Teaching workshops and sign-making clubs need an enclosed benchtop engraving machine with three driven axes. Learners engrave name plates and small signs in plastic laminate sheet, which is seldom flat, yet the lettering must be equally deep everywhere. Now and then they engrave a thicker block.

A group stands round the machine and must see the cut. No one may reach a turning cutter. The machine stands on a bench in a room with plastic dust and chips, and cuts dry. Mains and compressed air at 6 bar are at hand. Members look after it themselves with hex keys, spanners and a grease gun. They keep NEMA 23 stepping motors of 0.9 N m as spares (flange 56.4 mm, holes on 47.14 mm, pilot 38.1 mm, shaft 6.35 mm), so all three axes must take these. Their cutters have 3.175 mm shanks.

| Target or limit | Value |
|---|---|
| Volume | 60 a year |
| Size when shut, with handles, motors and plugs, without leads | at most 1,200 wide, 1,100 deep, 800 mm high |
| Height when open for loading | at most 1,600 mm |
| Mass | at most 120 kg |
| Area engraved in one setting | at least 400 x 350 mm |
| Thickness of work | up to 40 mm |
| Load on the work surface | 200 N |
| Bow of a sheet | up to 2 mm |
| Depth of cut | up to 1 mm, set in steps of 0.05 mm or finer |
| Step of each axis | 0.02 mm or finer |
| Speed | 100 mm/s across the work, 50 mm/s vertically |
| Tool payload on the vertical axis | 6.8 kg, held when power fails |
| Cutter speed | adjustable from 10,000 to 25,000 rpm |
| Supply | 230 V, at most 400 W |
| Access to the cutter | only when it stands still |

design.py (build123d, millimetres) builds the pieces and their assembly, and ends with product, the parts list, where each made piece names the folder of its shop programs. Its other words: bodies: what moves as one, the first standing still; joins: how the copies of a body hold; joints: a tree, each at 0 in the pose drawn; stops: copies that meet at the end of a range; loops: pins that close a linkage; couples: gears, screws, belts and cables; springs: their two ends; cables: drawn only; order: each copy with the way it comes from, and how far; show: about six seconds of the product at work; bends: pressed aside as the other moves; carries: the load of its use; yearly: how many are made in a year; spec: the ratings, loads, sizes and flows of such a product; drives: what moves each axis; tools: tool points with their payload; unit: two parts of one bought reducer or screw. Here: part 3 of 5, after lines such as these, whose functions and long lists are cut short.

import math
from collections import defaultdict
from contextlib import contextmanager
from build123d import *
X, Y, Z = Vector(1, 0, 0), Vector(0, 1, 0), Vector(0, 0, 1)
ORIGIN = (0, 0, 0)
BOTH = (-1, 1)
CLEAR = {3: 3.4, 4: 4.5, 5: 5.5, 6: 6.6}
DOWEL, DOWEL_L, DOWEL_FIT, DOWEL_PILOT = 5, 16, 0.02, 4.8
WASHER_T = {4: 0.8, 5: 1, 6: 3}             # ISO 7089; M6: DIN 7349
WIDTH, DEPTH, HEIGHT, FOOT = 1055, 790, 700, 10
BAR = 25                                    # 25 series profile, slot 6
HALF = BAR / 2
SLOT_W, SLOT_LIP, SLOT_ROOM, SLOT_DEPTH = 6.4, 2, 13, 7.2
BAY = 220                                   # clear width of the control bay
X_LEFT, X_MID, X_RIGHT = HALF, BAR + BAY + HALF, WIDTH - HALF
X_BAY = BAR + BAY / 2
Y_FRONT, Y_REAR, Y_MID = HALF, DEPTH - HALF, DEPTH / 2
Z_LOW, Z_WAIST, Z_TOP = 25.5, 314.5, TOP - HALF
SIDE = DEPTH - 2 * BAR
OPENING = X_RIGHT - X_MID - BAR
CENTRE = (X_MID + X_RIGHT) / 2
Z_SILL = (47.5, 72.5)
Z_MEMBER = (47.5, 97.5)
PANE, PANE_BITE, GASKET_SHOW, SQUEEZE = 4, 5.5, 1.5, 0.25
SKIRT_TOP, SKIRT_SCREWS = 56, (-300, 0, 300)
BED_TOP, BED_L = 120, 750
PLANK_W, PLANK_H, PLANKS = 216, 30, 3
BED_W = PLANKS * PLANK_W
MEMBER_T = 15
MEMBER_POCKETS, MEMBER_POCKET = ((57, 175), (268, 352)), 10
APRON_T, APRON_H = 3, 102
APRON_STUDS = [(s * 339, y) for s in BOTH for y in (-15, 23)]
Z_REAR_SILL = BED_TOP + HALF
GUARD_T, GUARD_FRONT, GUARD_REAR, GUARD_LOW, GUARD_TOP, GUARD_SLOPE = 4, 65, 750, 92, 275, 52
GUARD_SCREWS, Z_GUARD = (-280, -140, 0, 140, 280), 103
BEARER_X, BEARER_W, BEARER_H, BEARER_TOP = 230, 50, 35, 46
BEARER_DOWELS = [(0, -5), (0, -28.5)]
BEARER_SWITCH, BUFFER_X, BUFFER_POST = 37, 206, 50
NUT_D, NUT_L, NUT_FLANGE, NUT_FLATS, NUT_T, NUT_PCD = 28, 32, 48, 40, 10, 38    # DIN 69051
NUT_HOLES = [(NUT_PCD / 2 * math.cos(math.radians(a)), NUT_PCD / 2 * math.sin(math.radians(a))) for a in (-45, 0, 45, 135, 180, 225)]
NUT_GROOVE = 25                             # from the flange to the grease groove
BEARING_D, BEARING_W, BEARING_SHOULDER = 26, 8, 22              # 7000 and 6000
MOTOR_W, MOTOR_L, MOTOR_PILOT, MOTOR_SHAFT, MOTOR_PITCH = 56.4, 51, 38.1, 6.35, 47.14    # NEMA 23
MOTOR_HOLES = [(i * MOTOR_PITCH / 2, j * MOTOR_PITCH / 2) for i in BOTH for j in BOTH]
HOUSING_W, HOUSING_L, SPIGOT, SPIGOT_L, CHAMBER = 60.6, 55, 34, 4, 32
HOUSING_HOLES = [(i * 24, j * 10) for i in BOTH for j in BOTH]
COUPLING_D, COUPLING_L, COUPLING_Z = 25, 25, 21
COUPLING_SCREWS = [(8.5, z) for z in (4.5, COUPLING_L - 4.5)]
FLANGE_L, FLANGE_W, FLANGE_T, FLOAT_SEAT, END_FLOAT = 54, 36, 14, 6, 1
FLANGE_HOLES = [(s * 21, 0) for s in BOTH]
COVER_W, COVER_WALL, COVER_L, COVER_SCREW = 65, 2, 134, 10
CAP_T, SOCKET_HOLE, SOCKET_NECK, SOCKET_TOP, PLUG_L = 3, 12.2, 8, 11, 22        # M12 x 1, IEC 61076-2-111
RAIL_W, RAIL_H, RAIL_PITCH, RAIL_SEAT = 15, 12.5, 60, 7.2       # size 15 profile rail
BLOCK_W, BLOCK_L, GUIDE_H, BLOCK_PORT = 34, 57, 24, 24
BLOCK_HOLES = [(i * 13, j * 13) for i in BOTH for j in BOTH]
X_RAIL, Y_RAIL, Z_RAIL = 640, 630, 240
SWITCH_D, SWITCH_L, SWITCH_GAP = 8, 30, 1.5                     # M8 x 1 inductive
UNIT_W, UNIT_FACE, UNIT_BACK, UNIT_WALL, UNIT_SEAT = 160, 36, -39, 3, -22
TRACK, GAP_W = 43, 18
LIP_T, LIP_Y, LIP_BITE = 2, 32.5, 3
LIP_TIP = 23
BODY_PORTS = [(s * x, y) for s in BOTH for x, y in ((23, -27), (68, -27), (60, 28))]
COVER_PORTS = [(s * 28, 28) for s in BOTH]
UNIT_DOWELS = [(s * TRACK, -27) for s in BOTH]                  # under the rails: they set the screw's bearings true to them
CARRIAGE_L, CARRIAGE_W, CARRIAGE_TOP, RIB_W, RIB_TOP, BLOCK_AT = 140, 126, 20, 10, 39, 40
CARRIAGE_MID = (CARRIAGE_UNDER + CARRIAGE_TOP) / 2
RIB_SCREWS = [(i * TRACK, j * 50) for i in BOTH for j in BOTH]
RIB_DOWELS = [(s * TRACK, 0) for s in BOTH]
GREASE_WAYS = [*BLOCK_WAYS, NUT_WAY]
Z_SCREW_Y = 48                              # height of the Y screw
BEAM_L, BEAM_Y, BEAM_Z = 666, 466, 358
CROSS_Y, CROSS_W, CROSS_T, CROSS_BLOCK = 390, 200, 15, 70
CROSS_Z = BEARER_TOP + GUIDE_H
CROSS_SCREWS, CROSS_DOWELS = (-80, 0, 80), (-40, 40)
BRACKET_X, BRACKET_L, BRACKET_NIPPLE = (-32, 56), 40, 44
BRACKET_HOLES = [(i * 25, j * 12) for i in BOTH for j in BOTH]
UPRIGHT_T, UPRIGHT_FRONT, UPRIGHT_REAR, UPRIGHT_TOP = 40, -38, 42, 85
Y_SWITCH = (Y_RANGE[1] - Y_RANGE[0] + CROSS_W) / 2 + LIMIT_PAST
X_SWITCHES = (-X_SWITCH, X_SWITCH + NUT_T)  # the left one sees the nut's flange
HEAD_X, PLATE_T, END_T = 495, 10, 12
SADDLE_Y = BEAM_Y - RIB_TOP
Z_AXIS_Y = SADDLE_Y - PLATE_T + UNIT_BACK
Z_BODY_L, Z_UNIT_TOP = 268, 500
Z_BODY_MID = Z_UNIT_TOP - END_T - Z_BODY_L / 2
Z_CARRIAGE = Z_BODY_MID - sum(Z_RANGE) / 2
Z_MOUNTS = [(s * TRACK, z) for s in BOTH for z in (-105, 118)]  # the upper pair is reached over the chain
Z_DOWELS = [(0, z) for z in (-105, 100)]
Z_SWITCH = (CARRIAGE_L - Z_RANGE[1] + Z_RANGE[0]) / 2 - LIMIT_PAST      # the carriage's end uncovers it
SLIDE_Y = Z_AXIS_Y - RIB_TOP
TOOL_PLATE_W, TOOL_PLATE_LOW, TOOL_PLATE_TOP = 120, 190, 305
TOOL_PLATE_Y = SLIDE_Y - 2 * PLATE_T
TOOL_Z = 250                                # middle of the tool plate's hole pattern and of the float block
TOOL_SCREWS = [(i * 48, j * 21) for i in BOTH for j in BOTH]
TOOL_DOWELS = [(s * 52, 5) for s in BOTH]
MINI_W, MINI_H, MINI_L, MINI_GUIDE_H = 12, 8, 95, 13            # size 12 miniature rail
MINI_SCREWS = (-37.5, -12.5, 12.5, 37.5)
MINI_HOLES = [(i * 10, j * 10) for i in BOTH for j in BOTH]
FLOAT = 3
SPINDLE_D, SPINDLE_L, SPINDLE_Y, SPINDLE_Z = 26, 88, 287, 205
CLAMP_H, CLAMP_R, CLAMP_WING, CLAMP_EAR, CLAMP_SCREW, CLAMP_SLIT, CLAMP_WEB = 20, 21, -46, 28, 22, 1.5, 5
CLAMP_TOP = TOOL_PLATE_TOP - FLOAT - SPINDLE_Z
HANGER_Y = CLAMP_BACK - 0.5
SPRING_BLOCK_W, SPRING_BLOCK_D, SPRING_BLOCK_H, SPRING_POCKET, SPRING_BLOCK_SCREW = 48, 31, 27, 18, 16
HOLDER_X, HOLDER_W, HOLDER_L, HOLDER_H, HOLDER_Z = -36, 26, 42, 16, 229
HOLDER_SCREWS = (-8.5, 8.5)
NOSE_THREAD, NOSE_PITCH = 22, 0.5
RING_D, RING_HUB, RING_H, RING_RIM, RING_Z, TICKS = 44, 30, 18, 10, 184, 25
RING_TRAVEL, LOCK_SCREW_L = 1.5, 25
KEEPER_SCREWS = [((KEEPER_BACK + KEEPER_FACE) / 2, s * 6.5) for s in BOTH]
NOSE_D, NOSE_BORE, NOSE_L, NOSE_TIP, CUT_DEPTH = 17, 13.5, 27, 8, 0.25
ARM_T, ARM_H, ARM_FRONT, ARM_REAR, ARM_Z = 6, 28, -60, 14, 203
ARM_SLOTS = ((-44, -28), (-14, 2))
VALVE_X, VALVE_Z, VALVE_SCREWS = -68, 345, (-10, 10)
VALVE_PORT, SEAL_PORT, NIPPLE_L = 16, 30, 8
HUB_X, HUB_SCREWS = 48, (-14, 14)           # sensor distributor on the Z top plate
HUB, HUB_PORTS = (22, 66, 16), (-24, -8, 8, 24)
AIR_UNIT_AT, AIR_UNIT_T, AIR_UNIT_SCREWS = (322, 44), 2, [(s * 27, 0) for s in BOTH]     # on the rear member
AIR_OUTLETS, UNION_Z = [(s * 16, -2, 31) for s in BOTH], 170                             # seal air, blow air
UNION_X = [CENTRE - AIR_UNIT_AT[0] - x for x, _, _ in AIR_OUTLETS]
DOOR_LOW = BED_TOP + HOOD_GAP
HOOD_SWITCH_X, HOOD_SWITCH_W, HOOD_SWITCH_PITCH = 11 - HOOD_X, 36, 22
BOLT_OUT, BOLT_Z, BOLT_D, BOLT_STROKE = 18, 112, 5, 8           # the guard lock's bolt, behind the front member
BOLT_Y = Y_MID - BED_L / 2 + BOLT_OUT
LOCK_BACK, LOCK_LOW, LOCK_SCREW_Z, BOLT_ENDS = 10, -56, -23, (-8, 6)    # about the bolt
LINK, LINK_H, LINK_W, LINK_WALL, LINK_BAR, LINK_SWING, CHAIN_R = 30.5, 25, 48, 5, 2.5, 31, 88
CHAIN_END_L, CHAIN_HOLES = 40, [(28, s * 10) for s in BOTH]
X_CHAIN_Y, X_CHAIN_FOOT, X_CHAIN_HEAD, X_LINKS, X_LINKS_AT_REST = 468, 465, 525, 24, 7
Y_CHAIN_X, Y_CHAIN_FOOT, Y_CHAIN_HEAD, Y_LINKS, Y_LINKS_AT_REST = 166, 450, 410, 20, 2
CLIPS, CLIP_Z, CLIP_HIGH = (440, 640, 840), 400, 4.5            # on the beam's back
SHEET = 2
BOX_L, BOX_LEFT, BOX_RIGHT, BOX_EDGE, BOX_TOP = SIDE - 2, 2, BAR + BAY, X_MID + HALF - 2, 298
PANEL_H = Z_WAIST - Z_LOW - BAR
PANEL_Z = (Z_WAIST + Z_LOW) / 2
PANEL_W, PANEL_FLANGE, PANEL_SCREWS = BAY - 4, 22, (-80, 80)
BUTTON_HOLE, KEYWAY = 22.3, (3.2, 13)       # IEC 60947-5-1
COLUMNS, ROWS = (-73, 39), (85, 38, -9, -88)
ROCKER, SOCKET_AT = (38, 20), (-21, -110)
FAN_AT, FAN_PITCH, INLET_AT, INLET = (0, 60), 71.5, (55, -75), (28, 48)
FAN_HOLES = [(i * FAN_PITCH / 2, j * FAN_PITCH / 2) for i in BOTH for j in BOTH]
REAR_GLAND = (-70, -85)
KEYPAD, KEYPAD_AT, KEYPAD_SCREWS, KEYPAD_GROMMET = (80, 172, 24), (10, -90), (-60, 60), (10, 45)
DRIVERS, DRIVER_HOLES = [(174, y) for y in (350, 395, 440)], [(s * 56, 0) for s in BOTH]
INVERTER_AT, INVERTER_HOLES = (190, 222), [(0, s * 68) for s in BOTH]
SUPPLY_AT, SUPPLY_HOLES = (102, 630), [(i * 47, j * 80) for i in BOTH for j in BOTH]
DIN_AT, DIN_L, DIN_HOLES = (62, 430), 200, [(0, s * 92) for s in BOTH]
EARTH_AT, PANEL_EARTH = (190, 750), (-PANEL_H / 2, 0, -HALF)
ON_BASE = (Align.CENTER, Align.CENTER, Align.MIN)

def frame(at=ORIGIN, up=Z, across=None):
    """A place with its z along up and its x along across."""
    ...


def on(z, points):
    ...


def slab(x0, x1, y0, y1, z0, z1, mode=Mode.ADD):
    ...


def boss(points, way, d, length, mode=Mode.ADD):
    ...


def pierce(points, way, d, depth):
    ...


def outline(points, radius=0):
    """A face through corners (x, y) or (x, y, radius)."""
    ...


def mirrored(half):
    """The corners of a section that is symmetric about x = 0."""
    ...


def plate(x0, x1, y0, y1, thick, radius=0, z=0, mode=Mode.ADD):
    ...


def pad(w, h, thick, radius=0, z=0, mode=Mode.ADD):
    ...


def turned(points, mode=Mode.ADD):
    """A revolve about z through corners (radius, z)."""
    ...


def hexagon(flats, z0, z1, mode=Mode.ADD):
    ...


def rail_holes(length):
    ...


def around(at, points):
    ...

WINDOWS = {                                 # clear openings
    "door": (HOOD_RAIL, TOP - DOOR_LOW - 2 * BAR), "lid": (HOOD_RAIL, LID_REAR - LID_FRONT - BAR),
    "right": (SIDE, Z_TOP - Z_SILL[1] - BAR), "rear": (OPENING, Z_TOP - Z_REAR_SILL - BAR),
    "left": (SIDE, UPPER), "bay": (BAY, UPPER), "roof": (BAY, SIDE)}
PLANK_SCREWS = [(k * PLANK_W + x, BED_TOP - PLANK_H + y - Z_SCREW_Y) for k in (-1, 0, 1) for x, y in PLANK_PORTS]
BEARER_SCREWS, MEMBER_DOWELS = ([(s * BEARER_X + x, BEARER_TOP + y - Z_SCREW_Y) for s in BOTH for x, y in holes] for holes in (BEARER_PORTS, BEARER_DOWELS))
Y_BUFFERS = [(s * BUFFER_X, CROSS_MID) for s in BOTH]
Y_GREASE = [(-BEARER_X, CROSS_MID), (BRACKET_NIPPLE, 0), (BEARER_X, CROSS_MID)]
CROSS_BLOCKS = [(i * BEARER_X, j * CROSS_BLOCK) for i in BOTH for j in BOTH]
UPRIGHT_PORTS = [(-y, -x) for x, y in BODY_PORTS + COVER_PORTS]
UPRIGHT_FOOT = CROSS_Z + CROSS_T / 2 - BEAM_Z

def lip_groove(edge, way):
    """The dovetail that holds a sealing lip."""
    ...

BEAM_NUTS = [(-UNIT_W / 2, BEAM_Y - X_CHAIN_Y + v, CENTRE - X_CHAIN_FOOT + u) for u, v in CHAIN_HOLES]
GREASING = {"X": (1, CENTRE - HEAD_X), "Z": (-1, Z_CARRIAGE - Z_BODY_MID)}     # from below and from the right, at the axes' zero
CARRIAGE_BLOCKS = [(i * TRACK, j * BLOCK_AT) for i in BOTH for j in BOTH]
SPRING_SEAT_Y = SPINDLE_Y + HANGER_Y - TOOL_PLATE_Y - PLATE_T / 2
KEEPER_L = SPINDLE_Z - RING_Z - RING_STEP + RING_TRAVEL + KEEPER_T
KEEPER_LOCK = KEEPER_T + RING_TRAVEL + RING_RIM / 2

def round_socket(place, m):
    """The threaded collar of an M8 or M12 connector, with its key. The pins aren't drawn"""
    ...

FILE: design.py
def make_lip_seal(length, side, rib):
    """One of two lips that close a slot in a V; the carriage's rib, at z = rib, bends them apart, which is drawn as a cut-out"""
    edge = GAP_W / 2
    section = [*lip_groove(edge, 1), (edge, LIP_Y - 2), (-0.1, LIP_TIP - 1.5), (-0.1, LIP_TIP + 0.5), (edge - 1, LIP_Y + LIP_T / 2)]
    with BuildPart() as p:
        extrude(outline([(side * x, y) for x, y in section]), length / 2, both=True)
        with BuildSketch(Plane.XZ):
            with Locations((0, rib)):
                SlotOverall(CARRIAGE_L - 10, RIB_W, rotation=90)
        extrude(amount=-RIB_TOP, mode=Mode.SUBTRACT)
    return p.part


def chain_cheek(x0, x1, eye=None, pin=None):
    """Both side plates of a chain part. It bends toward +z, and its shoulders stop it both ways."""
    h, outer = LINK_H / 2, LINK_W / 2
    inner, middle = outer - LINK_WALL, outer - LINK_WALL / 2
    gape = h * math.tan(math.radians(LINK_SWING / 2))
    a, b = x0 + 0.15, x1 - 0.15
    start = [(a + gape, h), (a, 0), (a, -h)] if eye is not None else [(a, h), (a, -h)]
    end = [(b, -h), (b, 0), (b - gape, h)] if pin is not None else [(b, -h), (b, h)]
    extrude(Plane.XZ.offset(-outer) * outline(start + end), LINK_WALL)
    if eye is not None:
        pierce([(eye, inner, 0)], Y, 18.4, LINK_WALL / 2 + 0.1)
        boss([(eye, middle + 0.1, 0)], Y, 18, LINK_WALL / 2 - 0.1)
        pierce([(eye, inner, 0)], Y, 6.2, LINK_WALL)
    if pin is not None:
        pierce([(pin, outer, 0)], -Y, 18.4, LINK_WALL / 2 + 0.1)
        boss([(pin, inner, 0)], Y, 18, LINK_WALL / 2 - 0.1)
        boss([(pin, inner, 0)], Y, 6, LINK_WALL - 0.3)
    mirror(about=Plane.XZ)


def chain_bar(x0, x1, side):
    slab(x0, x1, LINK_WALL - LINK_W / 2, LINK_W / 2 - LINK_WALL, side * LINK_H / 2, side * (LINK_H / 2 - LINK_BAR))


def make_chain_link():
    with BuildPart() as p:
        chain_cheek(0, LINK, eye=0, pin=LINK)
        for side in BOTH:
            chain_bar(LINK / 2 - 8, LINK / 2 + 8, side)
    return p.part


def make_chain_foot():
    with BuildPart() as p:
        chain_cheek(-CHAIN_END_L, 0, pin=0)
        chain_bar(1 - CHAIN_END_L, -8, -1)
        pierce([(-u, v, 0) for u, v in CHAIN_HOLES], -Z, CLEAR[4], LINK_H)
    return p.part


def make_chain_head():
    with BuildPart() as p:
        chain_cheek(0, CHAIN_END_L, eye=0)
        chain_bar(8, CHAIN_END_L - 1, 1)
        pierce(on(0, CHAIN_HOLES), Z, CLEAR[4], LINK_H)
    return p.part


# ---------------------------------------------------------------- bought: spindle and air

def make_spindle():
    r = SPINDLE_D / 2 - 0.01
    with BuildPart() as p:
        turned([(5.1, -14), (NOSE_THREAD / 2, -14), (NOSE_THREAD / 2, 0), (r, 0), (r, SPINDLE_L - 2), (r - 2, SPINDLE_L),
                (0, SPINDLE_L), (0, 70.2), (7.2, 70.2), (7.2, 19.8), (5.1, 19.8)])
        round_socket(Pos(0, 0, SPINDLE_L), 12)
        pierce([(SPINDLE_D / 2, 0, SEAL_PORT)], -X, 5, 5.5)
    return p.part


def make_hose_nipple():
    with BuildPart() as p:
        hexagon(8, 0, 4)
        boss([(0, 0, -5)], Z, 5, 5 + NIPPLE_L)
        Hole(1)
    return p.part


def make_spindle_shaft():
    """With an ER8 taper and an M10 x 0.75 nose."""
    with BuildPart() as p:
        turned([(4, -32), (5, -32), (5, 20), (7, 20), (7, 70), (0, 70), (0, -8), (2.6, -8), (2.6, -22)])
        for s in BOTH:      # spanner flats
            slab(s * 4, s * 5, -5, 5, -24.5, -21.5, Mode.SUBTRACT)
    return p.part


def make_collet():
    """Its jaws are drawn closer than the shank that they grip."""
    with BuildPart() as p:
        turned([(1.5, -35.5), (3.2, -35.5), (4, -34), (4, -32), (2.6, -22), (1.5, -22)])
        for z, angle in ((-36, 0), (-33.5, 30)):    # DIN 6499: six slots from each end
            with BuildSketch(Plane.XY.offset(z)):
                with PolarLocations(3, 6, angle):
                    Rectangle(4, 0.3)
            extrude(amount=12.5, mode=Mode.SUBTRACT)
    return p.part


def make_collet_nut():
    with BuildPart() as p:
        turned([(3.2, -36), (5, -36), (6, -35), (6, -25), (5, -25), (5, -34), (4, -34), (3.2, -35.5)])
        with Locations((0, 0, -36)):
            with PolarLocations(6, 4):
                Box(3, 2, 1.8, align=ON_BASE, mode=Mode.SUBTRACT)
    return p.part


def make_cutter():
    with BuildPart() as p:
        turned([(0, 0), (0.1, 0), (1.5875, 5.5), (1.5875, 38), (0, 38)])
        slab(0.05, 2, -2, 2, 0, 8, Mode.SUBTRACT)
    return p.part


def make_air_valve():
    """Its back lies on z = 0; the coil stands along y."""
    with BuildPart() as p:
        plate(-12, 12, -18, 18, 22, 2)
        boss([(0, 18, 13)], Y, 10, 4)
        boss([(0, 22, 13)], Y, 25, 52)
        slab(-8, 8, 74, 90, 4, 22)
        boss([(-12, 0, 12)], -X, 10, VALVE_PORT - 12)
        boss([(12, 0, 12)], X, 9, VALVE_PORT - 12)
        pierce([(0, y, 0) for y in VALVE_SCREWS], Z, CLEAR[4], 22)
    return p.part


def make_air_unit():
    """A filter with its bowl and two regulators with their knobs, hanging from a bracket; y is up."""
    with BuildPart() as p:
        plate(-32, 32, -20, 8, AIR_UNIT_T, 2)
        plate(-32, 32, -40, -10, 40, 3)
        boss([(16, -40, 22)], -Y, 26, 36)
        boss([(32, -25, 22)], X, 10, 20)        # plug of the supply's quick coupling
        boss([(x, -25, 40) for x, _, _ in AIR_OUTLETS], Z, 24, 18)
        boss(AIR_OUTLETS, -Y, 11, 8)
        pierce(on(0, AIR_UNIT_SCREWS), Z, CLEAR[4], AIR_UNIT_T)
    return p.part


NOZZLE_LINE = [(-7, 0, -6), (-9, -2, -17), (-15, -4, -25), (-23, -4, -31), (-32, -1, -35), (-46, 3, -40)]


def make_air_nozzle():
    """A block with a jointed hose, aimed at the cutter's tip."""
    joints = [Vector(j) for j in NOZZLE_LINE]
    with BuildPart() as p:
        slab(-14, 0, -8, 8, -8, 8)
        for a, b in zip(joints, joints[1:]):
            with Locations(frame(a, b - a)):
                Cone(4.5, 1.5 if b == joints[-1] else 3.2, (b - a).length, align=ON_BASE)
        with Locations(*joints[1:-1]):
            Sphere(5)
        pierce([ORIGIN], -X, 5, 12)
    return p.part


# ---------------------------------------------------------------- bought: electrics

def panel_body():
    """The threaded neck of a 22 mm device."""
    turned([(0, -40), (9.5, -40), (9.5, -14), (11, -14), (11, 0), (0, 0)])


def make_push_button():
    with BuildPart() as p:
        panel_body()
        turned([(0, 0), (14.5, 0), (14.5, 4), (13, 7), (11.5, 7), (11.5, 5), (10.5, 5), (10.5, 7), (0, 7)])
    return p.part


def make_lit_button():
    with BuildPart() as p:
        panel_body()
        turned([(0, 0), (14.5, 0), (14.5, 3), (13, 5), (11.5, 5), (11.5, 4), (0, 4)])
    return p.part


def make_button_lens():
    with BuildPart() as p:
        turned([(0, 4), (11.4, 4), (11.4, 6.5, 1), (0, 6.5)])
    return p.part


def make_pilot_lamp():
    with BuildPart() as p:
        panel_body()
        turned([(0, 0), (14.5, 0), (14.5, 3), (12, 3), (12, 9, 4), (0, 9)])
    return p.part


def make_stop_button():
    with BuildPart() as p:
        panel_body()
        turned([(0, 0), (14.5, 0), (14.5, 14), (12, 16), (12, 24), (18, 26), (18, 38, 6), (0, 40)])
    return p.part


def make_main_switch():
    with BuildPart() as p:
        panel_body()
        pad(62, 62, 6, 6)
        slab(0.2 - KEYWAY[0] / 2, KEYWAY[0] / 2 - 0.2, 10, KEYWAY[1] - 0.4, 0.2 - SHEET, 0)
        turned([(0, 6), (26, 6), (24, 18), (0, 18)])
        pad(12, 48, 16, 4, 18)
    return p.part


def snap_in(size, depth):
    """The body of a snap-in device, with its two barbs behind the panel."""
    w, h = size
    pad(w - 0.2, h - 0.2, depth, 1, -depth)
    pad(w + 4, h + 4, 2.5, 2)
    barbs = outline(mirrored([(w / 2 - 0.2, -SHEET - 6), (w / 2 + 0.4, -SHEET - 0.1)]))
    extrude(Plane.XZ * barbs, 4, both=True)


def make_rocker_switch():
    with BuildPart() as p:
        snap_in(ROCKER, 24)
        extrude(Plane.XZ * outline([(-16, 2.5), (16, 2.5), (16, 8), (0, 4.5), (-16, 4)]), 8, both=True)
    return p.part


def make_mains_inlet():
    with BuildPart() as p:
        snap_in(INLET, 55)
        extrude(Pos(0, 6, 2.5) * outline(mirrored([(12, -8), (12, 3), (7, 8)]), 1), -16, mode=Mode.SUBTRACT)    # IEC 60320 C14
        with Locations((-7, 4, -13.5), (7, 4, -13.5), (0, 8, -13.5)):
            Box(2, 4, 13, align=ON_BASE)
    return p.part


def make_bulkhead(length):
    """A fitting with an M12 x 1 neck: the data socket with its plug, or a hose union."""
    with BuildPart() as p:
        turned([(0, -16), (6, -16), (6, 0), (8.5, 0), (8.5, 3), (7, 3), (7, length - 4), (4.5, length), (0, length)])
    return p.part


def make_fan():
    with BuildPart() as p:
        pad(80, 80, 25, 4)
        pierce([ORIGIN], Z, 76, 25)
        pierce(on(0, FAN_HOLES), Z, 4, 25)
        boss([(0, 0, 1)], Z, 32, 22)
        with Locations((0, 0, 2)):
            Box(78, 3, 2)
            Box(3, 78, 2)
        with Locations((0, 0, 14)):
            with PolarLocations(25, 7):
                Box(21, 16, 1, rotation=(40, 0, 0))
    return p.part


def make_keypad():
    w, h, t = KEYPAD
    with BuildPart() as p:
        pad(w, h, t, 6)
        fillet(p.edges().group_by(Axis.Z)[-1], 3)
        plate(-27, 27, 48, 72, 2, 1, t - 2, Mode.SUBTRACT)
        boss([(22, 5, t)], Z, 16, 14)
        boss([(-24, -5, t), (0, -5, t), *[(x, y, t) for x in (-20, 0, 20) for y in (-45, -65)]], Z, 11, 1.5)
        boss([(0, h / 2, t / 2)], Y, 13, 16)
        pierce([(0, y, 0) for y in KEYPAD_SCREWS], Z, 4, 8)
    return p.part


def make_keypad_display():
    with BuildPart() as p:
        plate(-27, 27, 48, 72, 2, 1, KEYPAD[2] - 2)
    return p.part


def make_hood_switch():
    """A guard lock, about its bolt. Its fork is open to the top and the front, the way that the door's tongue swings."""
    half, top = HOOD_SWITCH_W / 2, BED_TOP - BOLT_Z
    with BuildPart() as p:
        plate(-half, half, -BOLT_OUT, LOCK_BACK, top - LOCK_LOW, 2, LOCK_LOW)
        slab(-2, 2, -BOLT_OUT, LOCK_BACK, -9, top, Mode.SUBTRACT)
        pierce([(BOLT_ENDS[1], 0, 0)], -X, BOLT_D + 0.1, BOLT_ENDS[1] - BOLT_ENDS[0] + BOLT_STROKE)
        pierce([(s * HOOD_SWITCH_PITCH / 2, LOCK_BACK, LOCK_SCREW_Z) for s in BOTH], -Y, CLEAR[4], LOCK_BACK + BOLT_OUT)
    return p.part


def make_lock_bolt():
    with BuildPart() as p:
        boss([(BOLT_ENDS[0], 0, 0)], X, BOLT_D, BOLT_ENDS[1] - BOLT_ENDS[0])
        chamfer(p.edges().sort_by(Axis.X)[-1], 1)
    return p.part


def make_hood_magnet():
    """The lock's coded actuator: its magnet keeps the door shut, and the bolt goes through its tongue."""
    down, out = DOOR_LOW + HALF - BOLT_Z, BOLT_Y - BAR
    with BuildPart() as p:
        pad(HOOD_SWITCH_W, 24, 14, 2)
        with BuildSketch(Plane.YZ):
            with Locations((down / 2, out)):
                SlotCenterToCenter(down, 13)
            with Locations((down, out)):
                Circle(BOLT_D / 2 + 0.75, mode=Mode.SUBTRACT)
        extrude(amount=1.5, both=True)
        pierce([(s * HOOD_SWITCH_PITCH / 2, 0, 0) for s in BOTH], Z, CLEAR[4], 14)
    return p.part


HUB_SOCKETS = [frame((HUB[0] / 2, y, HUB[2] / 2), X, Z) for y in HUB_PORTS]


def make_sensor_hub():
    with BuildPart() as p:
        pad(*HUB, 3)
        pierce([(0, y, 0) for y in HUB_SCREWS], Z, CLEAR[4], HUB[2])
        for place in HUB_SOCKETS:
            round_socket(place, 8)
        round_socket(Pos(0, 0, HUB[2]), 12)
    return p.part


def make_stepper_driver():
    with BuildPart() as p:
        pad(122, 34, 3)
        slab(-50, 50, -17, 7, 3, 76)
        with Locations((0, 12, 3)):
            with GridLocations(12, 0, 9, 1):
                Box(2, 10, 73, align=ON_BASE)
        slab(-45, -10, -12, -2, 76, 86)
        slab(5, 45, -12, -2, 76, 86)
        pierce(on(0, DRIVER_HOLES), Z, CLEAR[4], 3)
    return p.part


def make_spindle_inverter():
    with BuildPart() as p:
        pad(70, 148, 3, 3)
        pad(70, 124, 62, 3, 3)
        slab(-28, -16, -50, 50, 65, 75)
        pierce(on(0, INVERTER_HOLES), Z, CLEAR[4], 3)
    return p.part


def make_motor_supply():
    """Toroidal transformer, rectifier and two reservoir capacitors on a base plate."""
    with BuildPart() as p:
        with Locations((0, 28, 0)):
            add(revolve(Plane.XZ * outline([(18, 2.5), (52, 2.5), (52, 62), (18, 62)], 12), Axis.Z, mode=Mode.PRIVATE))
        pad(110, 175, 3, 4)
        boss([(s * 22, -46, 3) for s in BOTH], Z, 35, 50)
        slab(-35, 35, -82, -68, 3, 22)
        pierce(on(0, SUPPLY_HOLES), Z, CLEAR[4], 3)
    return p.part


def make_din_rail():
    """EN 60715, 35 x 7.5."""
    with BuildPart() as p:
        extrude(Plane.XZ * outline(mirrored([(13.5, 0), (13.5, 6.5), (17.5, 6.5), (17.5, 7.5), (12.5, 7.5), (12.5, 1)])), DIN_L / 2, both=True)
        pierce(on(0, DIN_HOLES), Z, CLEAR[4], 1)
    return p.part


def make_din_device(width, length, height):
    """A case that snaps on the rail, with a terminal step at each end."""
    end = length / 2
    case = outline(mirrored([(17.55, 7.5), (17.55, 6.45), (17, 6.45), (18, 4), (end, 4), (end, height - 20), (end - 16, height - 20), (end - 16, height)]))
    with BuildPart() as p:
        extrude(Plane.XZ * case, width / 2, both=True)
    return p.part


# ---------------------------------------------------------------- places, bodies and order of assembly

places, bodies, joins, order = defaultdict(list), defaultdict(list, frame=[]), [], []
benches, groups = [order], []
HERE = Location()


def xyz(v):
    return [round(c, 4) + 0.0 for c in Vector(v)]


def point(at, p):
    return (at * Pos(p)).position


def toward(at, way):
    return point(at, way) - at.position


def copy(piece, place, body):
    places[piece].append(place)
    bodies[body].append(f"{piece}-{len(places[piece])}")
    return bodies[body][-1]


def step(names, way=None, travel=60, **words):
    benches[-1].append({"put": names, **({"from": xyz(way), "travel": travel} if way is not None else {}), **words})


def fit_all(piece, spots, body, way=None, travel=60, to=None, **words):
    """Fits copies in one step. to: the copy that they are joined to, and how."""
    names = [copy(piece, place, body) for place in spots]
    step(names, way, travel, **words)
    joins.extend([name, *to] for name in names if to)
    return names


def fit(piece, place, body, way=None, travel=60, to=None, **words):
    return fit_all(piece, [place], body, way, travel, to, **words)[0]


@contextmanager
def aside(name, way=None, travel=60, **words):
    """A sub-assembly, built on the bench and then fitted as one."""
    groups.append(name)
    name = f"{name} {groups.count(name)}"
    benches.append([])
    yield
    steps = benches.pop()
    benches[-1].append({"group": name, "steps": steps})
    step(["@" + name], way, travel, **words)


def screws(size, at, seats, way, body, head="Cap", brought=None):
    """Screws whose heads bear at seats and that go in along way, both in the place at; on the axes and the hood with medium threadlocker.
    brought: the way from which they reach a closed corner."""
    out, travel = toward(at, -way), int(size.split("x")[1]) + 30
    moves = {"path": [xyz(out * travel), xyz(brought)]} if brought else {"way": out, "travel": travel}
    return fit_all(f"{head} screw {size}", [at * frame(p, -way) for p in seats], body, **moves)


def washered(size, at, faces, way, body, head="Cap"):
    """Screws with a washer between head and face."""
    m = int(size[1])
    fit_all(f"Washer M{m}", [at * frame(p, -way) for p in faces], body, toward(at, -way), 20)
    screws(size, at, [Vector(p) - way * WASHER_T[m] for p in faces], way, body, head)

def dowels(at, faces, way, body, host):
    fit_all("Dowel", [at * frame(p, way) * Pos(0, 0, -DOWEL_L / 2) for p in faces], body, toward(at, way), 20, (host, "press"))


def hammer_nuts(at, faces, out, along, body, piece="Slot nut", lip=SLOT_LIP):
    """Dropped into a slot and given a quarter turn."""
    for p in faces:
        place = at * frame(p, out, along) * Pos(0, 0, -lip)
        fit(piece, place, body, toward(at, out), 20, turn={"at": xyz(place.position), "axis": xyz(toward(at, out)), "angle": 90})


def clinch_nuts(at, faces, out, body, host):
    """Like the studs, they go into the bare sheet before its coat, but stand in the order with the assembly"""
    fit_all("Clinch nut", [at * frame(p, out) for p in faces], body, toward(at, out), 10, (host, "press"))


def centre_screws(at, ends, way, body, size="M6x16"):
    """Their heads stand off by a slot's lip, to slide into the slot of the next profile."""
    screws(size, at, [Vector(p) - way * SLOT_LIP for p in ends], way, body, "Button")


def frame_rail(piece, at, length, way=Z, travel=HEIGHT, body="frame", ports=((0, 0),)):
    with aside(piece.lower(), way, travel):
        fit(piece, at, body)
        centre_screws(at, on(0, ports), Z, body)
        centre_screws(at, on(length, ports), -Z, body)


def glaze(piece, window, at, way, body="frame"):
    with aside(window + " window", way, max(WINDOWS[window]) + 60):
        name = fit(piece, at, body)
        fit(window.capitalize() + " gasket", at, body, in_place="wound")      # cut from the roll and pushed on round the edge
    return name


def guide_rail(piece, at, length, body, way, travel):
    fit(piece, at, body, way, travel)
    screws("M4x16", at, [(0, RAIL_SEAT, z) for z in rail_holes(length)], -Y, body)


def limit_switch(at, face, back, nut, out, body):
    """An inductive switch in a tapped wall, the nut that locks it, and its plug."""
    fit("Limit switch", at * frame(face, back), body, toward(at, out), 45)
    fit("Switch nut", at * frame(nut, out), body, toward(at, out), 30)
    fit("Sensor plug", at * frame(face, back) * Pos(0, 0, SWITCH_L), body, toward(at, back), 15)


def grease_fittings(at, nipples, out, plugs, plugs_out, body, m=6):
    """A nipple at one end of each grease way, and a plug with thread sealant at the other."""
    for piece, faces, way in (("Grease nipple", nipples, out), ("Screw plug", plugs, plugs_out)):
        fit_all(f"{piece} M{m}", [at * frame(p, way) for p in faces], body, toward(at, way), 20)


def blanking_plugs(at, faces, out, body, host):
    fit_all("Blanking plug", [at * frame(p, out) for p in faces], body, toward(at, out), 20, (host, "press"))


def ball_screw(axis, drive, nut, reach, fixed, moving):
    """The screw with its nut, and the floating bearing on its far end."""
    turning, up = axis.lower() + " screw", toward(drive, Z)
    step([copy(axis + " ball screw", drive, turning), copy(axis + " ball nut", nut, moving)], up, reach)
    screws("M5x20", nut, on(NUT_T, NUT_HOLES), -Z, moving)
    seat = drive * Pos(0, 0, FLOAT_SEAT - reach)
    step([copy("End bearing inner ring", seat, turning), copy("End bearing outer ring", seat, fixed)], -up, 20)
    fit("E clip", seat * Pos(0, 0, -0.9), turning, toward(drive, -X), 15, (axis + " ball screw-1", "snap"))


def bearing_flange(at, wall, size, body):
    fit("Bearing flange", at, body, toward(at, Z), 20)
    screws(size, at, on(4.5 - wall, FLANGE_HOLES), Z, body)


def drive_set(axis, at, fixed):
    """Fixed bearing pair, locknut, coupling, motor, cover and plug."""
    turning, up, motor = axis.lower() + " screw", toward(at, Z), at * Pos(0, 0, HOUSING_L)
    with aside("fixed bearing", up):
        fit("Bearing housing", at, fixed)
        fit("Shim ring", at * Pos(0, 0, 2 * BEARING_W - SPIGOT_L), fixed, -up, 30)      # picked so that the wall nips the outer rings
        for z in (BEARING_W - SPIGOT_L, -SPIGOT_L):
            step([copy("Thrust bearing inner ring", at * Pos(0, 0, z), turning), copy("Thrust bearing outer ring", at * Pos(0, 0, z), fixed)], -up, 30)
    screws("M4x40", at, on(HOUSING_L - 25, HOUSING_HOLES), -Z, fixed)
    fit("Locknut", at * Pos(0, 0, 2 * BEARING_W - SPIGOT_L), turning, up)
    coupling = fit("Coupling", at * Pos(0, 0, COUPLING_Z), turning, up, to=(axis + " ball screw-1", "clamp"))
    stepper = "Brake stepper" if axis == "Z" else "Stepper"
    motors[axis] = [copy(stepper, motor, fixed), copy(stepper + " rotor", motor, turning)]
    brake = [copy("Z brake", motor * Pos(0, 0, MOTOR_L), fixed)] if axis == "Z" else []
    step(motors[axis] + brake, up, 30)
    screws("M3x10", at, [(x, 3.5, COUPLING_Z + z) for x, z in COUPLING_SCREWS], -Y, turning)
    joins.append([coupling, motors[axis][1], "clamp"])
    screws("M4x12", motor, on(5, MOTOR_HOLES), -Z, fixed)
    cover = fit("Motor cover", at, fixed, up, COVER_L)
    for s in BOTH:
        screws("M3x8", at, [(s * COVER_W / 2, 0, COVER_SCREW)], X * -s, fixed, "Button", toward(at, Y) * 100)
    socket = at * Pos(0, 0, COVER_L + CAP_T)
    with aside("motor cap", up, 20):
        fit("Motor cap", at * Pos(0, 0, COVER_L), fixed, to=(cover, "press"))
        fit("Motor socket", socket, fixed, up, 20)
        fit("Bulkhead nut", at * frame(Z * COVER_L, -Z), fixed, -up, 20)
    fit("Angled motor plug" if axis == "X" else "Motor plug", socket, fixed, up, 20)


def lip_seals(axis, at, length, outer, body):
    """The two lips of a body (outer = 1) or of its centre cover (-1)."""
    for side, name in zip(BOTH, LIPS[axis]):
        fit(name, at * Pos(outer * side * TRACK, 0), body, toward(at, Z), length + 10)


def linear_unit(axis, housing, at, length, rail, wall, buffer, fixed, moving):
    """Body, rails, lips and carriage of the X or Z axis."""
    side, z = GREASING[axis]
    up, car = toward(at, Z), at * Pos(0, 0, z)
    body = fit(housing, at, fixed)
    for s in BOTH:
        guide_rail(axis + " rail", at * Pos(s * TRACK, UNIT_SEAT), rail, fixed, toward(at, Y), 70)
    lip_seals(axis, at, length, 1, fixed)
    with aside("carriage", up, length + 20):
        carriage = fit("Carriage", car, moving)
        fit_all("Guide block", [car * Pos(x, UNIT_SEAT, v) for x, v in CARRIAGE_BLOCKS], moving, toward(at, -Y), 30)
        screws("M4x16", car, [(x, CARRIAGE_TOP - 7, v) for b in CARRIAGE_BLOCKS for x, v in around(b, BLOCK_HOLES)], -Y, moving)
        ball_screw(axis, at * Pos(0, 0, length / 2 + wall), car * Pos(0, 0, CARRIAGE_L / 2), length + wall, fixed, moving)
        for s in BOTH:
            fit(buffer, car * frame((TRACK, CARRIAGE_MID, s * CARRIAGE_L / 2), Z * s), moving, up * s, 20)
        near, far = ([(s * CARRIAGE_W / 2, y, v) for y, v in GREASE_WAYS] for s in (side, -side))
        grease_fittings(car, near, X * side, far, X * -side, moving)
    dowels(car, [(x, RIB_TOP, v) for x, v in RIB_DOWELS], Y, moving, carriage)
    for s in BOTH:
        dowels(at, on(s * length / 2, UNIT_DOWELS), Z * s, fixed, body)
    blanking_plugs(car, [(side * UNIT_W / 2, y, v) for y, v in GREASE_WAYS], X * side, fixed, body)


def centre_cover(axis, piece, at, length, body):
    with aside("centre cover", toward(at, -Z), length + 10):
        fit(piece, at, body)
        lip_seals(axis, at, length, -1, body)


def chain_pins(links, end):
    """The pins of a chain that lies on its tray, rolls up round a half circle and ends over the place end."""
    def track(s, bend):
        turn = min(max(s - bend, 0) / CHAIN_R, math.pi)
        return min(s, bend) + CHAIN_R * math.sin(turn) - max(s - bend - math.pi * CHAIN_R, 0), CHAIN_R * (1 - math.cos(turn))
    bend = (links * LINK - math.pi * CHAIN_R + end) / 2
    for _ in range(5):
        s, pins = 0, [(0, 0)]
        for _ in range(links):
            for _ in range(6):
                s += LINK - math.dist(track(s, bend), pins[-1])
            pins.append(track(s, bend))
        bend += (end - pins[-1][0]) / 2
    return pins


class Chain:
    """An energy chain: a foot, links on hinges and a head. Links that never leave the tray go with its body"""

    def __init__(self, axis, at, links, at_rest, end, sense, fixed, moving):
        self.axis, self.at, self.links, self.end, self.sense = axis, at, links, end, sense
        self.bodies = [fixed] * at_rest + [f"{axis} chain {k + 1}" for k in range(at_rest, links)] + [moving]
        self.hinged, self.pins = range(at_rest, links), chain_pins(links, end)
        self.spots = [at * Pos(u, 0, w) * Rot(0, -a, 0) for (u, w), a in zip(self.pins, self.slopes(0) + [180])]

    def slopes(self, travel):
        pins = chain_pins(self.links, self.end + self.sense * travel)
        return [math.degrees(math.atan2(abs(b[1] - a[1]), b[0] - a[0])) for a, b in zip(pins, pins[1:])]

    def kinks(self, travel):
        slopes = self.slopes(travel)
        return {k: slopes[k] - slopes[k - 1] for k in self.hinged}

    def lay(self):
        fit("Chain foot", self.at, self.bodies[0], Z, 2)
        screws("M4x10", self.at, [(-u, v, LINK_BAR - LINK_H / 2) for u, v in CHAIN_HOLES], -Z, self.bodies[0], "Button")

    def close(self):
        for place, body in zip(self.spots[:-1], self.bodies):
            fit("Chain link", place, body, in_place="opened")
        fit("Chain head", self.spots[-1], self.bodies[-1], in_place="opened")
        screws("M4x10", self.spots[-1], on(LINK_H / 2 - LINK_BAR, CHAIN_HOLES), Z, self.bodies[-1], "Button")

    def pin(self, k):
        return {"at": xyz(self.spots[k].position), "axis": xyz(toward(self.at, -Y))}

    def joints(self):
        return [{"name": self.bodies[k], "type": "hinge", "on": self.bodies[k - 1], "moves": self.bodies[k], **self.pin(k), "limp": True,
                 "range": [round(-kink - (k > self.hinged[0]), 2), round(LINK_SWING - kink, 2)]} for k, kink in self.kinks(0).items()]

    def loop(self):
        return {"between": self.bodies[-2:], **self.pin(self.links)}

    def rolled(self, travel, free):
        """The hinges' values with the axis at travel; the loop works out the last hinge and the one named free."""
        drawn = self.kinks(0)
        return {self.bodies[k]: round(kink - drawn[k], 3) + 0.0 for k, kink in self.kinks(travel).items() if k not in (free, self.links - 1)}


motors = {}
LIPS = {"X": ("X upper lip", "X lower lip"), "Z": ("Z right lip", "Z left lip")}
REAR_MEMBER = frame((CENTRE, Y_MID + BED_L / 2, Z_SCREW_Y), Y, -X)
FRONT_MEMBER = frame((CENTRE, Y_MID - BED_L / 2, Z_SCREW_Y), -Y, X)
X_UNIT = frame((CENTRE, BEAM_Y, BEAM_Z), -X, -Z)
Z_UNIT = frame((HEAD_X, Z_AXIS_Y, Z_BODY_MID), Z, -X)
Y_DRIVE = REAR_MEMBER * Pos(0, 0, MEMBER_T)
X_DRIVE = X_UNIT * Pos(0, 0, BEAM_L / 2 + UPRIGHT_T)
Z_DRIVE = Z_UNIT * Pos(0, 0, Z_BODY_L / 2 + END_T)
SPINDLE = Pos(HEAD_X, SPINDLE_Y, SPINDLE_Z)
TOOL_TIP = (HEAD_X, SPINDLE_Y, RING_Z - NOSE_L - CUT_DEPTH)
SENSOR_HUB = Z_DRIVE * Pos(HUB_X, 0)
AIR_UNIT = Y_DRIVE * Pos(AIR_UNIT_AT)
LOCK = Pos(CENTRE + HOOD_SWITCH_X, BOLT_Y, BOLT_Z)
UNIONS = [frame((x, Y_REAR + PANE / 2, UNION_Z), Y) for x in UNION_X]
FLOAT_SPRING = SPINDLE * Pos(0, HANGER_Y, CLAMP_TOP)
FRONT_FACE = frame((X_BAY, -SHEET, PANEL_Z), -Y, X)
REAR_FACE = frame((X_BAY, DEPTH + SHEET, PANEL_Z), Y, -X)
BAY_WINDOW = frame((X_BAY, Y_FRONT, (Z_WAIST + Z_TOP) / 2), -Y, X)
BOX = Pos(0, Y_MID, 0)
DIN_DEVICES = {"Safety relay": (361, 22.5, 99, 114), "Control supply": (401, 40, 90, 104), "Contactor": (437, 27, 85, 70), "DC contactor": (465, 27, 85, 70),
               "Terminal block": (495, 30, 60, 48), "Earth block": (520, 18, 60, 48)}
X_CHAIN = Chain("x", Pos(X_CHAIN_FOOT, X_CHAIN_Y, BEAM_Z + (UNIT_W + LINK_H) / 2), X_LINKS, X_LINKS_AT_REST, X_CHAIN_HEAD - X_CHAIN_FOOT, 1, "bridge", "carriage")
Y_CHAIN = Chain("y", frame((Y_CHAIN_X, Y_CHAIN_FOOT, BOX_TOP + LINK_H / 2), Z, -Y), Y_LINKS, Y_LINKS_AT_REST, Y_CHAIN_FOOT - Y_CHAIN_HEAD, -1, "frame", "bridge")


def build_base():
    def member_screws(at, holes):
        screws("M6x25", at, on(MEMBER_T - 6.5, holes), -Z, "frame")

    def end_stops(at):
        for piece, z in (("Buffer post", 0), ("Short buffer", -BUFFER_POST)):
            fit_all(piece, [at * frame(p, -Z) for p in on(z, Y_BUFFERS)], "frame", toward(at, -Z), 20)

    fit("Rear member", REAR_MEMBER, "frame")
    end_stops(REAR_MEMBER)
    for s in BOTH:
        at = frame((CENTRE + s * BEARER_X, Y_MID, BEARER_TOP), Y * s, X * -s)
        with aside("Y guide", -Y):
            bearer = fit("Rail bearer", at, "frame")
            for end in BOTH:
                dowels(at, on(end * BED_L / 2, BEARER_DOWELS), Z * end, "frame", bearer)
            guide_rail("Y rail", at, Y_RAIL, "frame", Z, 20)
            for end in BOTH:
                fit("Guide block", Pos(0, CROSS_Y - Y_MID + end * CROSS_BLOCK) * at, "bridge", Y * end, 400)
            for end in BOTH if s < 0 else ():
                limit_switch(at, (BEARER_SWITCH, GUIDE_H - SWITCH_GAP, end * Y_SWITCH), -Y, (BEARER_SWITCH, -1, end * Y_SWITCH), Y, "frame")
    member_screws(REAR_MEMBER, BEARER_SCREWS)
    cross, bracket = Pos(CENTRE, CROSS_Y, CROSS_Z), frame((CENTRE, CROSS_Y, Z_SCREW_Y), Y, -X)
    with aside("cross plate", path=[[0, -60, 0], [0, 0, 150]]):
        plate_name = fit("Cross plate", cross, "bridge")
        fit("Nut bracket", bracket, "bridge", -Z, 20)
        screws("M5x20", cross, on(CROSS_T - 5.5, BRACKET_HOLES), -Z, "bridge")
        ball_screw("Y", Y_DRIVE, bracket * Pos(0, 0, BRACKET_L / 2), BED_L + MEMBER_T, "frame", "bridge")
        for s in BOTH:
            dowels(cross, [(s * BEAM_L / 2, y, CROSS_T / 2) for y in CROSS_DOWELS], X * s, "bridge", plate_name)
        front, rear = ([(k * BEARER_X, s * CROSS_W / 2, CROSS_T / 2) for k in BOTH] for s in BOTH)
        grease_fittings(cross, rear, Y, front, -Y, "bridge", m=10)
        grease_fittings(bracket, [(BRACKET_NIPPLE, 0, BRACKET_L / 2)], Z, [(BRACKET_X[1], 0, BRACKET_L / 2 - NUT_GROOVE)], X, "bridge")
    drive_set("Y", Y_DRIVE, "frame")        # the screw in its bearings centres the cross plate before this is screwed to its blocks
    screws("M4x16", cross, on(CROSS_T - 4, [h for b in CROSS_BLOCKS for h in around(b, BLOCK_HOLES)]), -Z, "bridge")
    for k, s in ((-1, -1), (0, 1), (1, 1)):
        fit("Bed plank", frame((CENTRE + k * PLANK_W, Y_MID, BED_TOP - PLANK_H), Y * -s, X * s), "frame", Z)
    member_screws(REAR_MEMBER, PLANK_SCREWS)
    with aside("front member", -Y, 100):
        fit("Front member", FRONT_MEMBER, "frame")
        end_stops(FRONT_MEMBER)
        bearing_flange(Y_DRIVE * Pos(0, 0, -BED_L - MEMBER_T), MEMBER_T, "M4x20", "frame")
    member_screws(FRONT_MEMBER, BEARER_SCREWS + PLANK_SCREWS)
    with aside("apron", -Y):
        apron = fit("Apron", FRONT_MEMBER * Pos(0, 0, MEMBER_T), "frame")
        fit_all("Apron stud", [FRONT_MEMBER * frame(p, -Z) for p in on(MEMBER_T + APRON_T, APRON_STUDS)], "frame", -Y, 20, (apron, "press"))
    fit_all("Locking nut M4", [FRONT_MEMBER * frame(p, -Z) for p in on(MEMBER_POCKET, APRON_STUDS)], "frame", Y, 15)
    step([copy("Hood switch", LOCK, "frame"), copy("Lock bolt", LOCK, "lock bolt")], Y, 30)
    screws("M4x40", LOCK, [(s * HOOD_SWITCH_PITCH / 2, LOCK_BACK, LOCK_SCREW_Z) for s in BOTH], -Y, "frame")
    blanking_plugs(Y_DRIVE, on(0, Y_GREASE), Z, "frame", "Rear member-1")
    fit("Air unit", AIR_UNIT, "frame", Y)
    screws("M4x12", AIR_UNIT, on(AIR_UNIT_T, AIR_UNIT_SCREWS), -Z, "frame")
    for s in BOTH:
        fit("Chip guard", frame((CENTRE + s * (BED_W + GUARD_T) / 2 - GUARD_T / 2, Y_MID, BED_TOP), X, Y), "frame", Z, 60)
        washered("M4x10", HERE, [(CENTRE + s * (BED_W / 2 + GUARD_T), Y_MID + y, Z_GUARD) for y in GUARD_SCREWS], X * -s, "frame", "Button")


def build_bridge():
    def upright_screws(at, seat, way):
        screws("M6x50", at, [(CROSS_Y - BEAM_Y + y, UPRIGHT_FOOT, seat + 6.5 * way.Z) for y in CROSS_SCREWS], way, "bridge")
        screws("M5x50", at, on(seat + 5.5 * way.Z, UPRIGHT_PORTS), way, "bridge")

    left, right = (frame((CENTRE + x, BEAM_Y, BEAM_Z), X, Y) for x in (-BEAM_L / 2 - UPRIGHT_T, BEAM_L / 2))
    fit("Left upright", left, "bridge", -X)
    with aside("beam", X, 100):
        linear_unit("X", "Beam", X_UNIT, BEAM_L, X_RAIL, UPRIGHT_T, "Long buffer", "bridge", "carriage")
        for z in X_SWITCHES:
            limit_switch(X_UNIT, (0, -NUT_FLATS / 2 - SWITCH_GAP, z), -Y, (0, UNIT_BACK, z), -Y, "bridge")
        fit_all("Rivet nut", [X_UNIT * frame(p, -X) for p in BEAM_NUTS], "bridge", Z, 20, ("Beam-1", "stake"))      # pulled up with a setting tool
        fit_all("Cable clip", [frame((x, BEAM_Y - UNIT_BACK, CLIP_Z), Y, X) for x in CLIPS], "bridge", Y, 20, ("Beam-1", "glue"))
    centre_cover("X", "Beam cover", X_UNIT, BEAM_L, "bridge")
    with aside("right upright", X):
        name = fit("Right upright", right, "bridge")
        bearing_flange(X_UNIT * Pos(0, 0, -BEAM_L / 2), UPRIGHT_T, "M4x45", "bridge")
        blanking_plugs(right, [(0, 0, UPRIGHT_T)], Z, "bridge", name)
    upright_screws(left, 0, Z)
    upright_screws(right, UPRIGHT_T, -Z)


def build_z_unit():
    def rib_plate(piece, at, holes, body):
        fit(piece, at, body, -Y, 30)
        screws("M5x16", at, on(PLATE_T - 5.5, holes), -Z, body)

    saddle = frame((HEAD_X, SADDLE_Y, BEAM_Z), -Y, X)
    top, bottom = Z_UNIT * Pos(0, 0, Z_BODY_L / 2), frame((HEAD_X, Z_AXIS_Y, Z_BODY_MID - Z_BODY_L / 2), -Z, X)
    rib_plate("Saddle plate", saddle, [(z, x) for x, z in RIB_SCREWS], "carriage")
    dowels(saddle, [(x, Z_BODY_MID - BEAM_Z + z, PLATE_T) for x, z in Z_DOWELS], Z, "carriage", "Saddle plate-1")
    with aside("Z unit", -Y):
        linear_unit("Z", "Z body", Z_UNIT, Z_BODY_L, Z_RAIL, END_T, "Short buffer", "carriage", "slide")
        for s in BOTH:
            limit_switch(Z_UNIT, (CARRIAGE_W / 2 + SWITCH_GAP, CARRIAGE_MID, s * Z_SWITCH), X, (UNIT_W / 2, CARRIAGE_MID, s * Z_SWITCH), X, "carriage")
        fit("Z top plate", top, "carriage", Z)
        centre_cover("Z", "Z cover", Z_UNIT, Z_BODY_L, "carriage")
        with aside("Z bottom plate", -Z):
            fit("Z bottom plate", bottom, "carriage")
            bearing_flange(Z_UNIT * Pos(0, 0, -Z_BODY_L / 2), END_T, "M4x16", "carriage")
        for at in (top, bottom):
            screws("M5x20", at, on(END_T - 5.5, BODY_PORTS + COVER_PORTS), -Z, "carriage")
        drive_set("Z", Z_DRIVE, "carriage")
        fit("Sensor hub", SENSOR_HUB, "carriage", Z)
        screws("M4x25", SENSOR_HUB, [(0, y, HUB[2]) for y in HUB_SCREWS], -Z, "carriage")
        fit_all("Sensor plug", [SENSOR_HUB * place for place in HUB_SOCKETS], "carriage", -X, 15)
        fit("Hub plug", SENSOR_HUB * Pos(0, 0, HUB[2]), "carriage", Z, 15)
        slide = frame((HEAD_X, SLIDE_Y, Z_CARRIAGE), -Y, X)
        rib_plate("Slide plate", slide, RIB_SCREWS, "slide")
        valve = slide * Pos(VALVE_X, VALVE_Z - Z_CARRIAGE, PLATE_T)
        fit("Air valve", valve, "slide", -Y)
        screws("M4x30", valve, [(0, y, 22) for y in VALVE_SCREWS], -Z, "slide")
        build_head()
    screws("M5x25", saddle, [(x, Z_BODY_MID - BEAM_Z + z, 0) for x, z in Z_MOUNTS], Z, "carriage")


def build_head():
    tool, guide = frame((HEAD_X, SLIDE_Y - PLATE_T, TOOL_Z), -Y, X), frame((HEAD_X, TOOL_PLATE_Y, TOOL_Z), Z, -X)
    dowels(tool, on(0, TOOL_DOWELS), Z, "slide", "Slide plate-1")
    with aside("tool plate", -Y):
        fit("Tool plate", tool, "slide")
        fit("Float rail", guide, "slide", -Y, 20)
        screws("M3x10", guide, [(0, 3.5, z) for z in MINI_SCREWS], -Y, "slide")
        fit("Float block", guide, "float", Z, 90)
    screws("M6x12", tool, on(PLATE_T - 6, TOOL_SCREWS), -Z, "slide")
    clamp = fit("Spindle clamp", SPINDLE, "float", -Y)
    screws("M3x8", guide, [(x, MINI_GUIDE_H + CLAMP_WEB, z) for x, z in MINI_HOLES], -Y, "float", "Button")
    fit("Float spring", FLOAT_SPRING, "float", Z, 30)
    block = Pos(HEAD_X, TOOL_PLATE_Y + PLATE_T / 2, TOOL_PLATE_TOP)
    fit("Spring block", block, "slide", path=[[0, 0, 25], [0, -60, 0]])
    screws("M4x35", block, [(s * SPRING_BLOCK_SCREW, 0, SPRING_BLOCK_H) for s in BOTH], -Z, "slide")
    fit("Hanger screw", block * Pos(0, SPRING_SEAT_Y, SPRING_BLOCK_H), "float", Z)
    ring = Pos(HEAD_X, SPINDLE_Y, RING_Z)
    with aside("spindle", -Z, 120):
        step([copy("Spindle", SPINDLE, "float"), copy("Spindle shaft", SPINDLE, "spindle")])
        collet = fit("Collet", SPINDLE, "spindle", -Z, 20)
        fit("Collet nut", SPINDLE, "spindle", -Z, 20)
        fit("Cutter", Pos(TOOL_TIP), "spindle", -Z, 30, (collet, "clamp"))
        fit("Depth ring", ring, "depth ring", -Z)
        fit("Depth nose", ring, "depth ring", -Z, 40)
    screws("M4x25", SPINDLE, [(CLAMP_SCREW, -14, CLAMP_H / 2)], Y, "float")
    joins.append([clamp, "Spindle-1", "clamp"])
    fit("Hose nipple", SPINDLE * frame((SPINDLE_D / 2, 0, SEAL_PORT), X), "float", X, 20)
    fit("Spindle plug", SPINDLE * Pos(0, 0, SPINDLE_L), "float", Z, 15)
    keeper = SPINDLE * Pos(0, 0, -KEEPER_L)
    fit("Ring keeper", keeper, "float", -Z, 30)
    screws("M4x25", keeper, on(0, KEEPER_SCREWS), Z, "float")
    fit("Lock screw", keeper * frame((-RING_D / 2 - LOCK_SCREW_L, 0, KEEPER_LOCK), -X), "float", -X, 30)
    holder = Pos(HEAD_X + HOLDER_X, TOOL_PLATE_Y, HOLDER_Z)
    fit("Sensor holder", holder, "slide", -Y)
    screws("M4x50", holder, [(x, -HOLDER_L, HOLDER_H - 5) for x in HOLDER_SCREWS], Y, "slide")
    limit_switch(Pos(HEAD_X + HOLDER_X, SPINDLE_Y), (0, 0, SPINDLE_Z + CLAMP_H + FLOAT + 0.5), Z, (0, 0, HOLDER_Z + HOLDER_H), Z, "slide")
    arm = frame((HEAD_X + TOOL_PLATE_W / 2, TOOL_PLATE_Y + PLATE_T / 2, ARM_Z), X, Y)
    with aside("nozzle", X):
        fit("Nozzle arm", arm, "slide")
        fit("Air nozzle", Pos(point(arm, (ARM_SLOTS[0][0], 0, 0))), "slide", -X, 20)
        washered("M5x16", arm, [(ARM_SLOTS[0][0], 0, ARM_T)], -Z, "slide")
    washered("M5x16", arm, [(0, 0, ARM_T)], -Z, "slide")


def earth_point(at, sheet):
    """A pressed-in stud with its ring terminal, lock washer and nut."""
    fit("Earth stud", at, "frame", toward(at, -Z), 20, (sheet, "press"))
    for piece, z in (("Earth lug", 0), ("Lock washer", 0.8), ("Nut M4", 1.3)):
        fit(piece, at * Pos(0, 0, SHEET + z), "frame", toward(at, Z), 20)


def panel_device(piece, at, nut="Panel nut", lift=0, wall=SHEET):
    fit(piece, at * Pos(0, 0, lift), "frame", toward(at, Z))
    fit(nut, at * frame((0, 0, -wall), -Z), "frame", toward(at, -Z), 50)


@contextmanager
def bay_panel(piece, face, y, slots):
    """A panel between its two rails."""
    at = frame(point(face, (0, 0, -SHEET)), toward(face, Z), Z)
    with aside(piece.lower(), Z, HEIGHT):
        name = fit(piece, at, "frame")
        earth_point(at * frame(PANEL_EARTH, X, -Y), name)
        for s, z in ((-1, Z_LOW), (1, Z_WAIST)):
            with aside("panel rail", Z * s, 30):
                frame_rail("Bay rail", frame((BAR, y, z), X, slots), BAY, None)
                hammer_nuts(at, [(s * PANEL_H / 2, v, -HALF) for v in PANEL_SCREWS], X * -s, Y, "frame")
            screws("M4x8", at, [(s * (PANEL_H / 2 - SHEET), v, -HALF) for v in PANEL_SCREWS], X * s, "frame", "Button", toward(at, -Z) * 60)
        yield name


def build_lower_frame():
    for at in (FRONT_MEMBER, REAR_MEMBER):
        for s in BOTH:
            centre_screws(at, [(s * OPENING / 2, z - Z_SCREW_Y, MEMBER_T / 2) for z in Z_MEMBER], X * -s, "frame")

    def stand(piece, x, y, slot):
        fit(piece, frame((x, y, FOOT), Z, slot), "frame", Z, 350)
        feet.append(Pos(x, y))

    feet = []
    stand("Front right post", X_RIGHT, Y_FRONT, Y)
    stand("Rear right post", X_RIGHT, Y_REAR, -X)
    with aside("sill and skirt", Z, HEIGHT):
        skirt, holes = frame((X_RIGHT - HALF, Y_MID, 0), -X, -Y), [(x, Z_SILL[0]) for x in SKIRT_SCREWS]
        frame_rail("Side sill", frame((X_RIGHT, BAR, sum(Z_SILL) / 2), Y, -X), SIDE, None, ports=[(0, -HALF), (0, HALF)])
        hammer_nuts(skirt, on(0, holes), Z, X, "frame")
        fit("Finger skirt", skirt, "frame", -X, 20)
        screws("M4x8", skirt, on(SHEET, holes), -Z, "frame", "Button")
    # Each middle post is tightened to its panel's rails on the bench, as the base then covers the lower key hole
    with bay_panel("Control panel", FRONT_FACE, Y_FRONT, -Z) as name:
        spot = [[FRONT_FACE * Pos(u, v) for v in ROWS] for u in COLUMNS]
        fit("Rocker switch", spot[0][0], "frame", -Y, to=(name, "snap"))
        panel_device("Pilot lamp", spot[1][0])
        for column in spot:
            step([copy("Lit button", column[1], "frame"), copy("Button lens", column[1], "frame")], -Y)
            fit("Panel nut", column[1] * frame((0, 0, -SHEET), -Z), "frame", Y, 50)
            panel_device("Black button", column[2])
        panel_device("Main switch", spot[0][3])
        fit("Stop label", spot[1][3], "frame", -Y)
        panel_device("Stop button", spot[1][3], lift=0.5)
        panel_device("Data socket", FRONT_FACE * Pos(SOCKET_AT), "Bulkhead nut")
        stand("Front middle post", X_MID, Y_FRONT, X)
    with bay_panel("Rear panel", REAR_FACE, Y_REAR, Z) as name:
        fit("Mains inlet", REAR_FACE * Pos(INLET_AT), "frame", Y, 70, (name, "snap"))
        fit("Fan", REAR_FACE * Pos(*FAN_AT, -SHEET - 25), "frame", -Y)
        screws("M4x10", REAR_FACE, on(0, around(FAN_AT, FAN_HOLES)), -Z, "frame", "Button")
        panel_device("Cable gland", REAR_FACE * Pos(REAR_GLAND), "Gland nut")
        stand("Rear middle post", X_MID, Y_REAR, -X)
    frame_rail("Side rail", frame((X_MID, BAR, Z_LOW), Y, -X), SIDE, -Z, 40)
    frame_rail("Rear sill", frame((X_MID + HALF, Y_REAR, Z_REAR_SILL), X, Z), OPENING)
    stand("Left post", X_LEFT, Y_FRONT, X)
    stand("Left post", X_LEFT, Y_REAR, -Y)
    frame_rail("Side rail", frame((X_LEFT, BAR, Z_LOW), Y, Z), SIDE)
    fit_all("Foot", feet, "frame", -Z, 20)
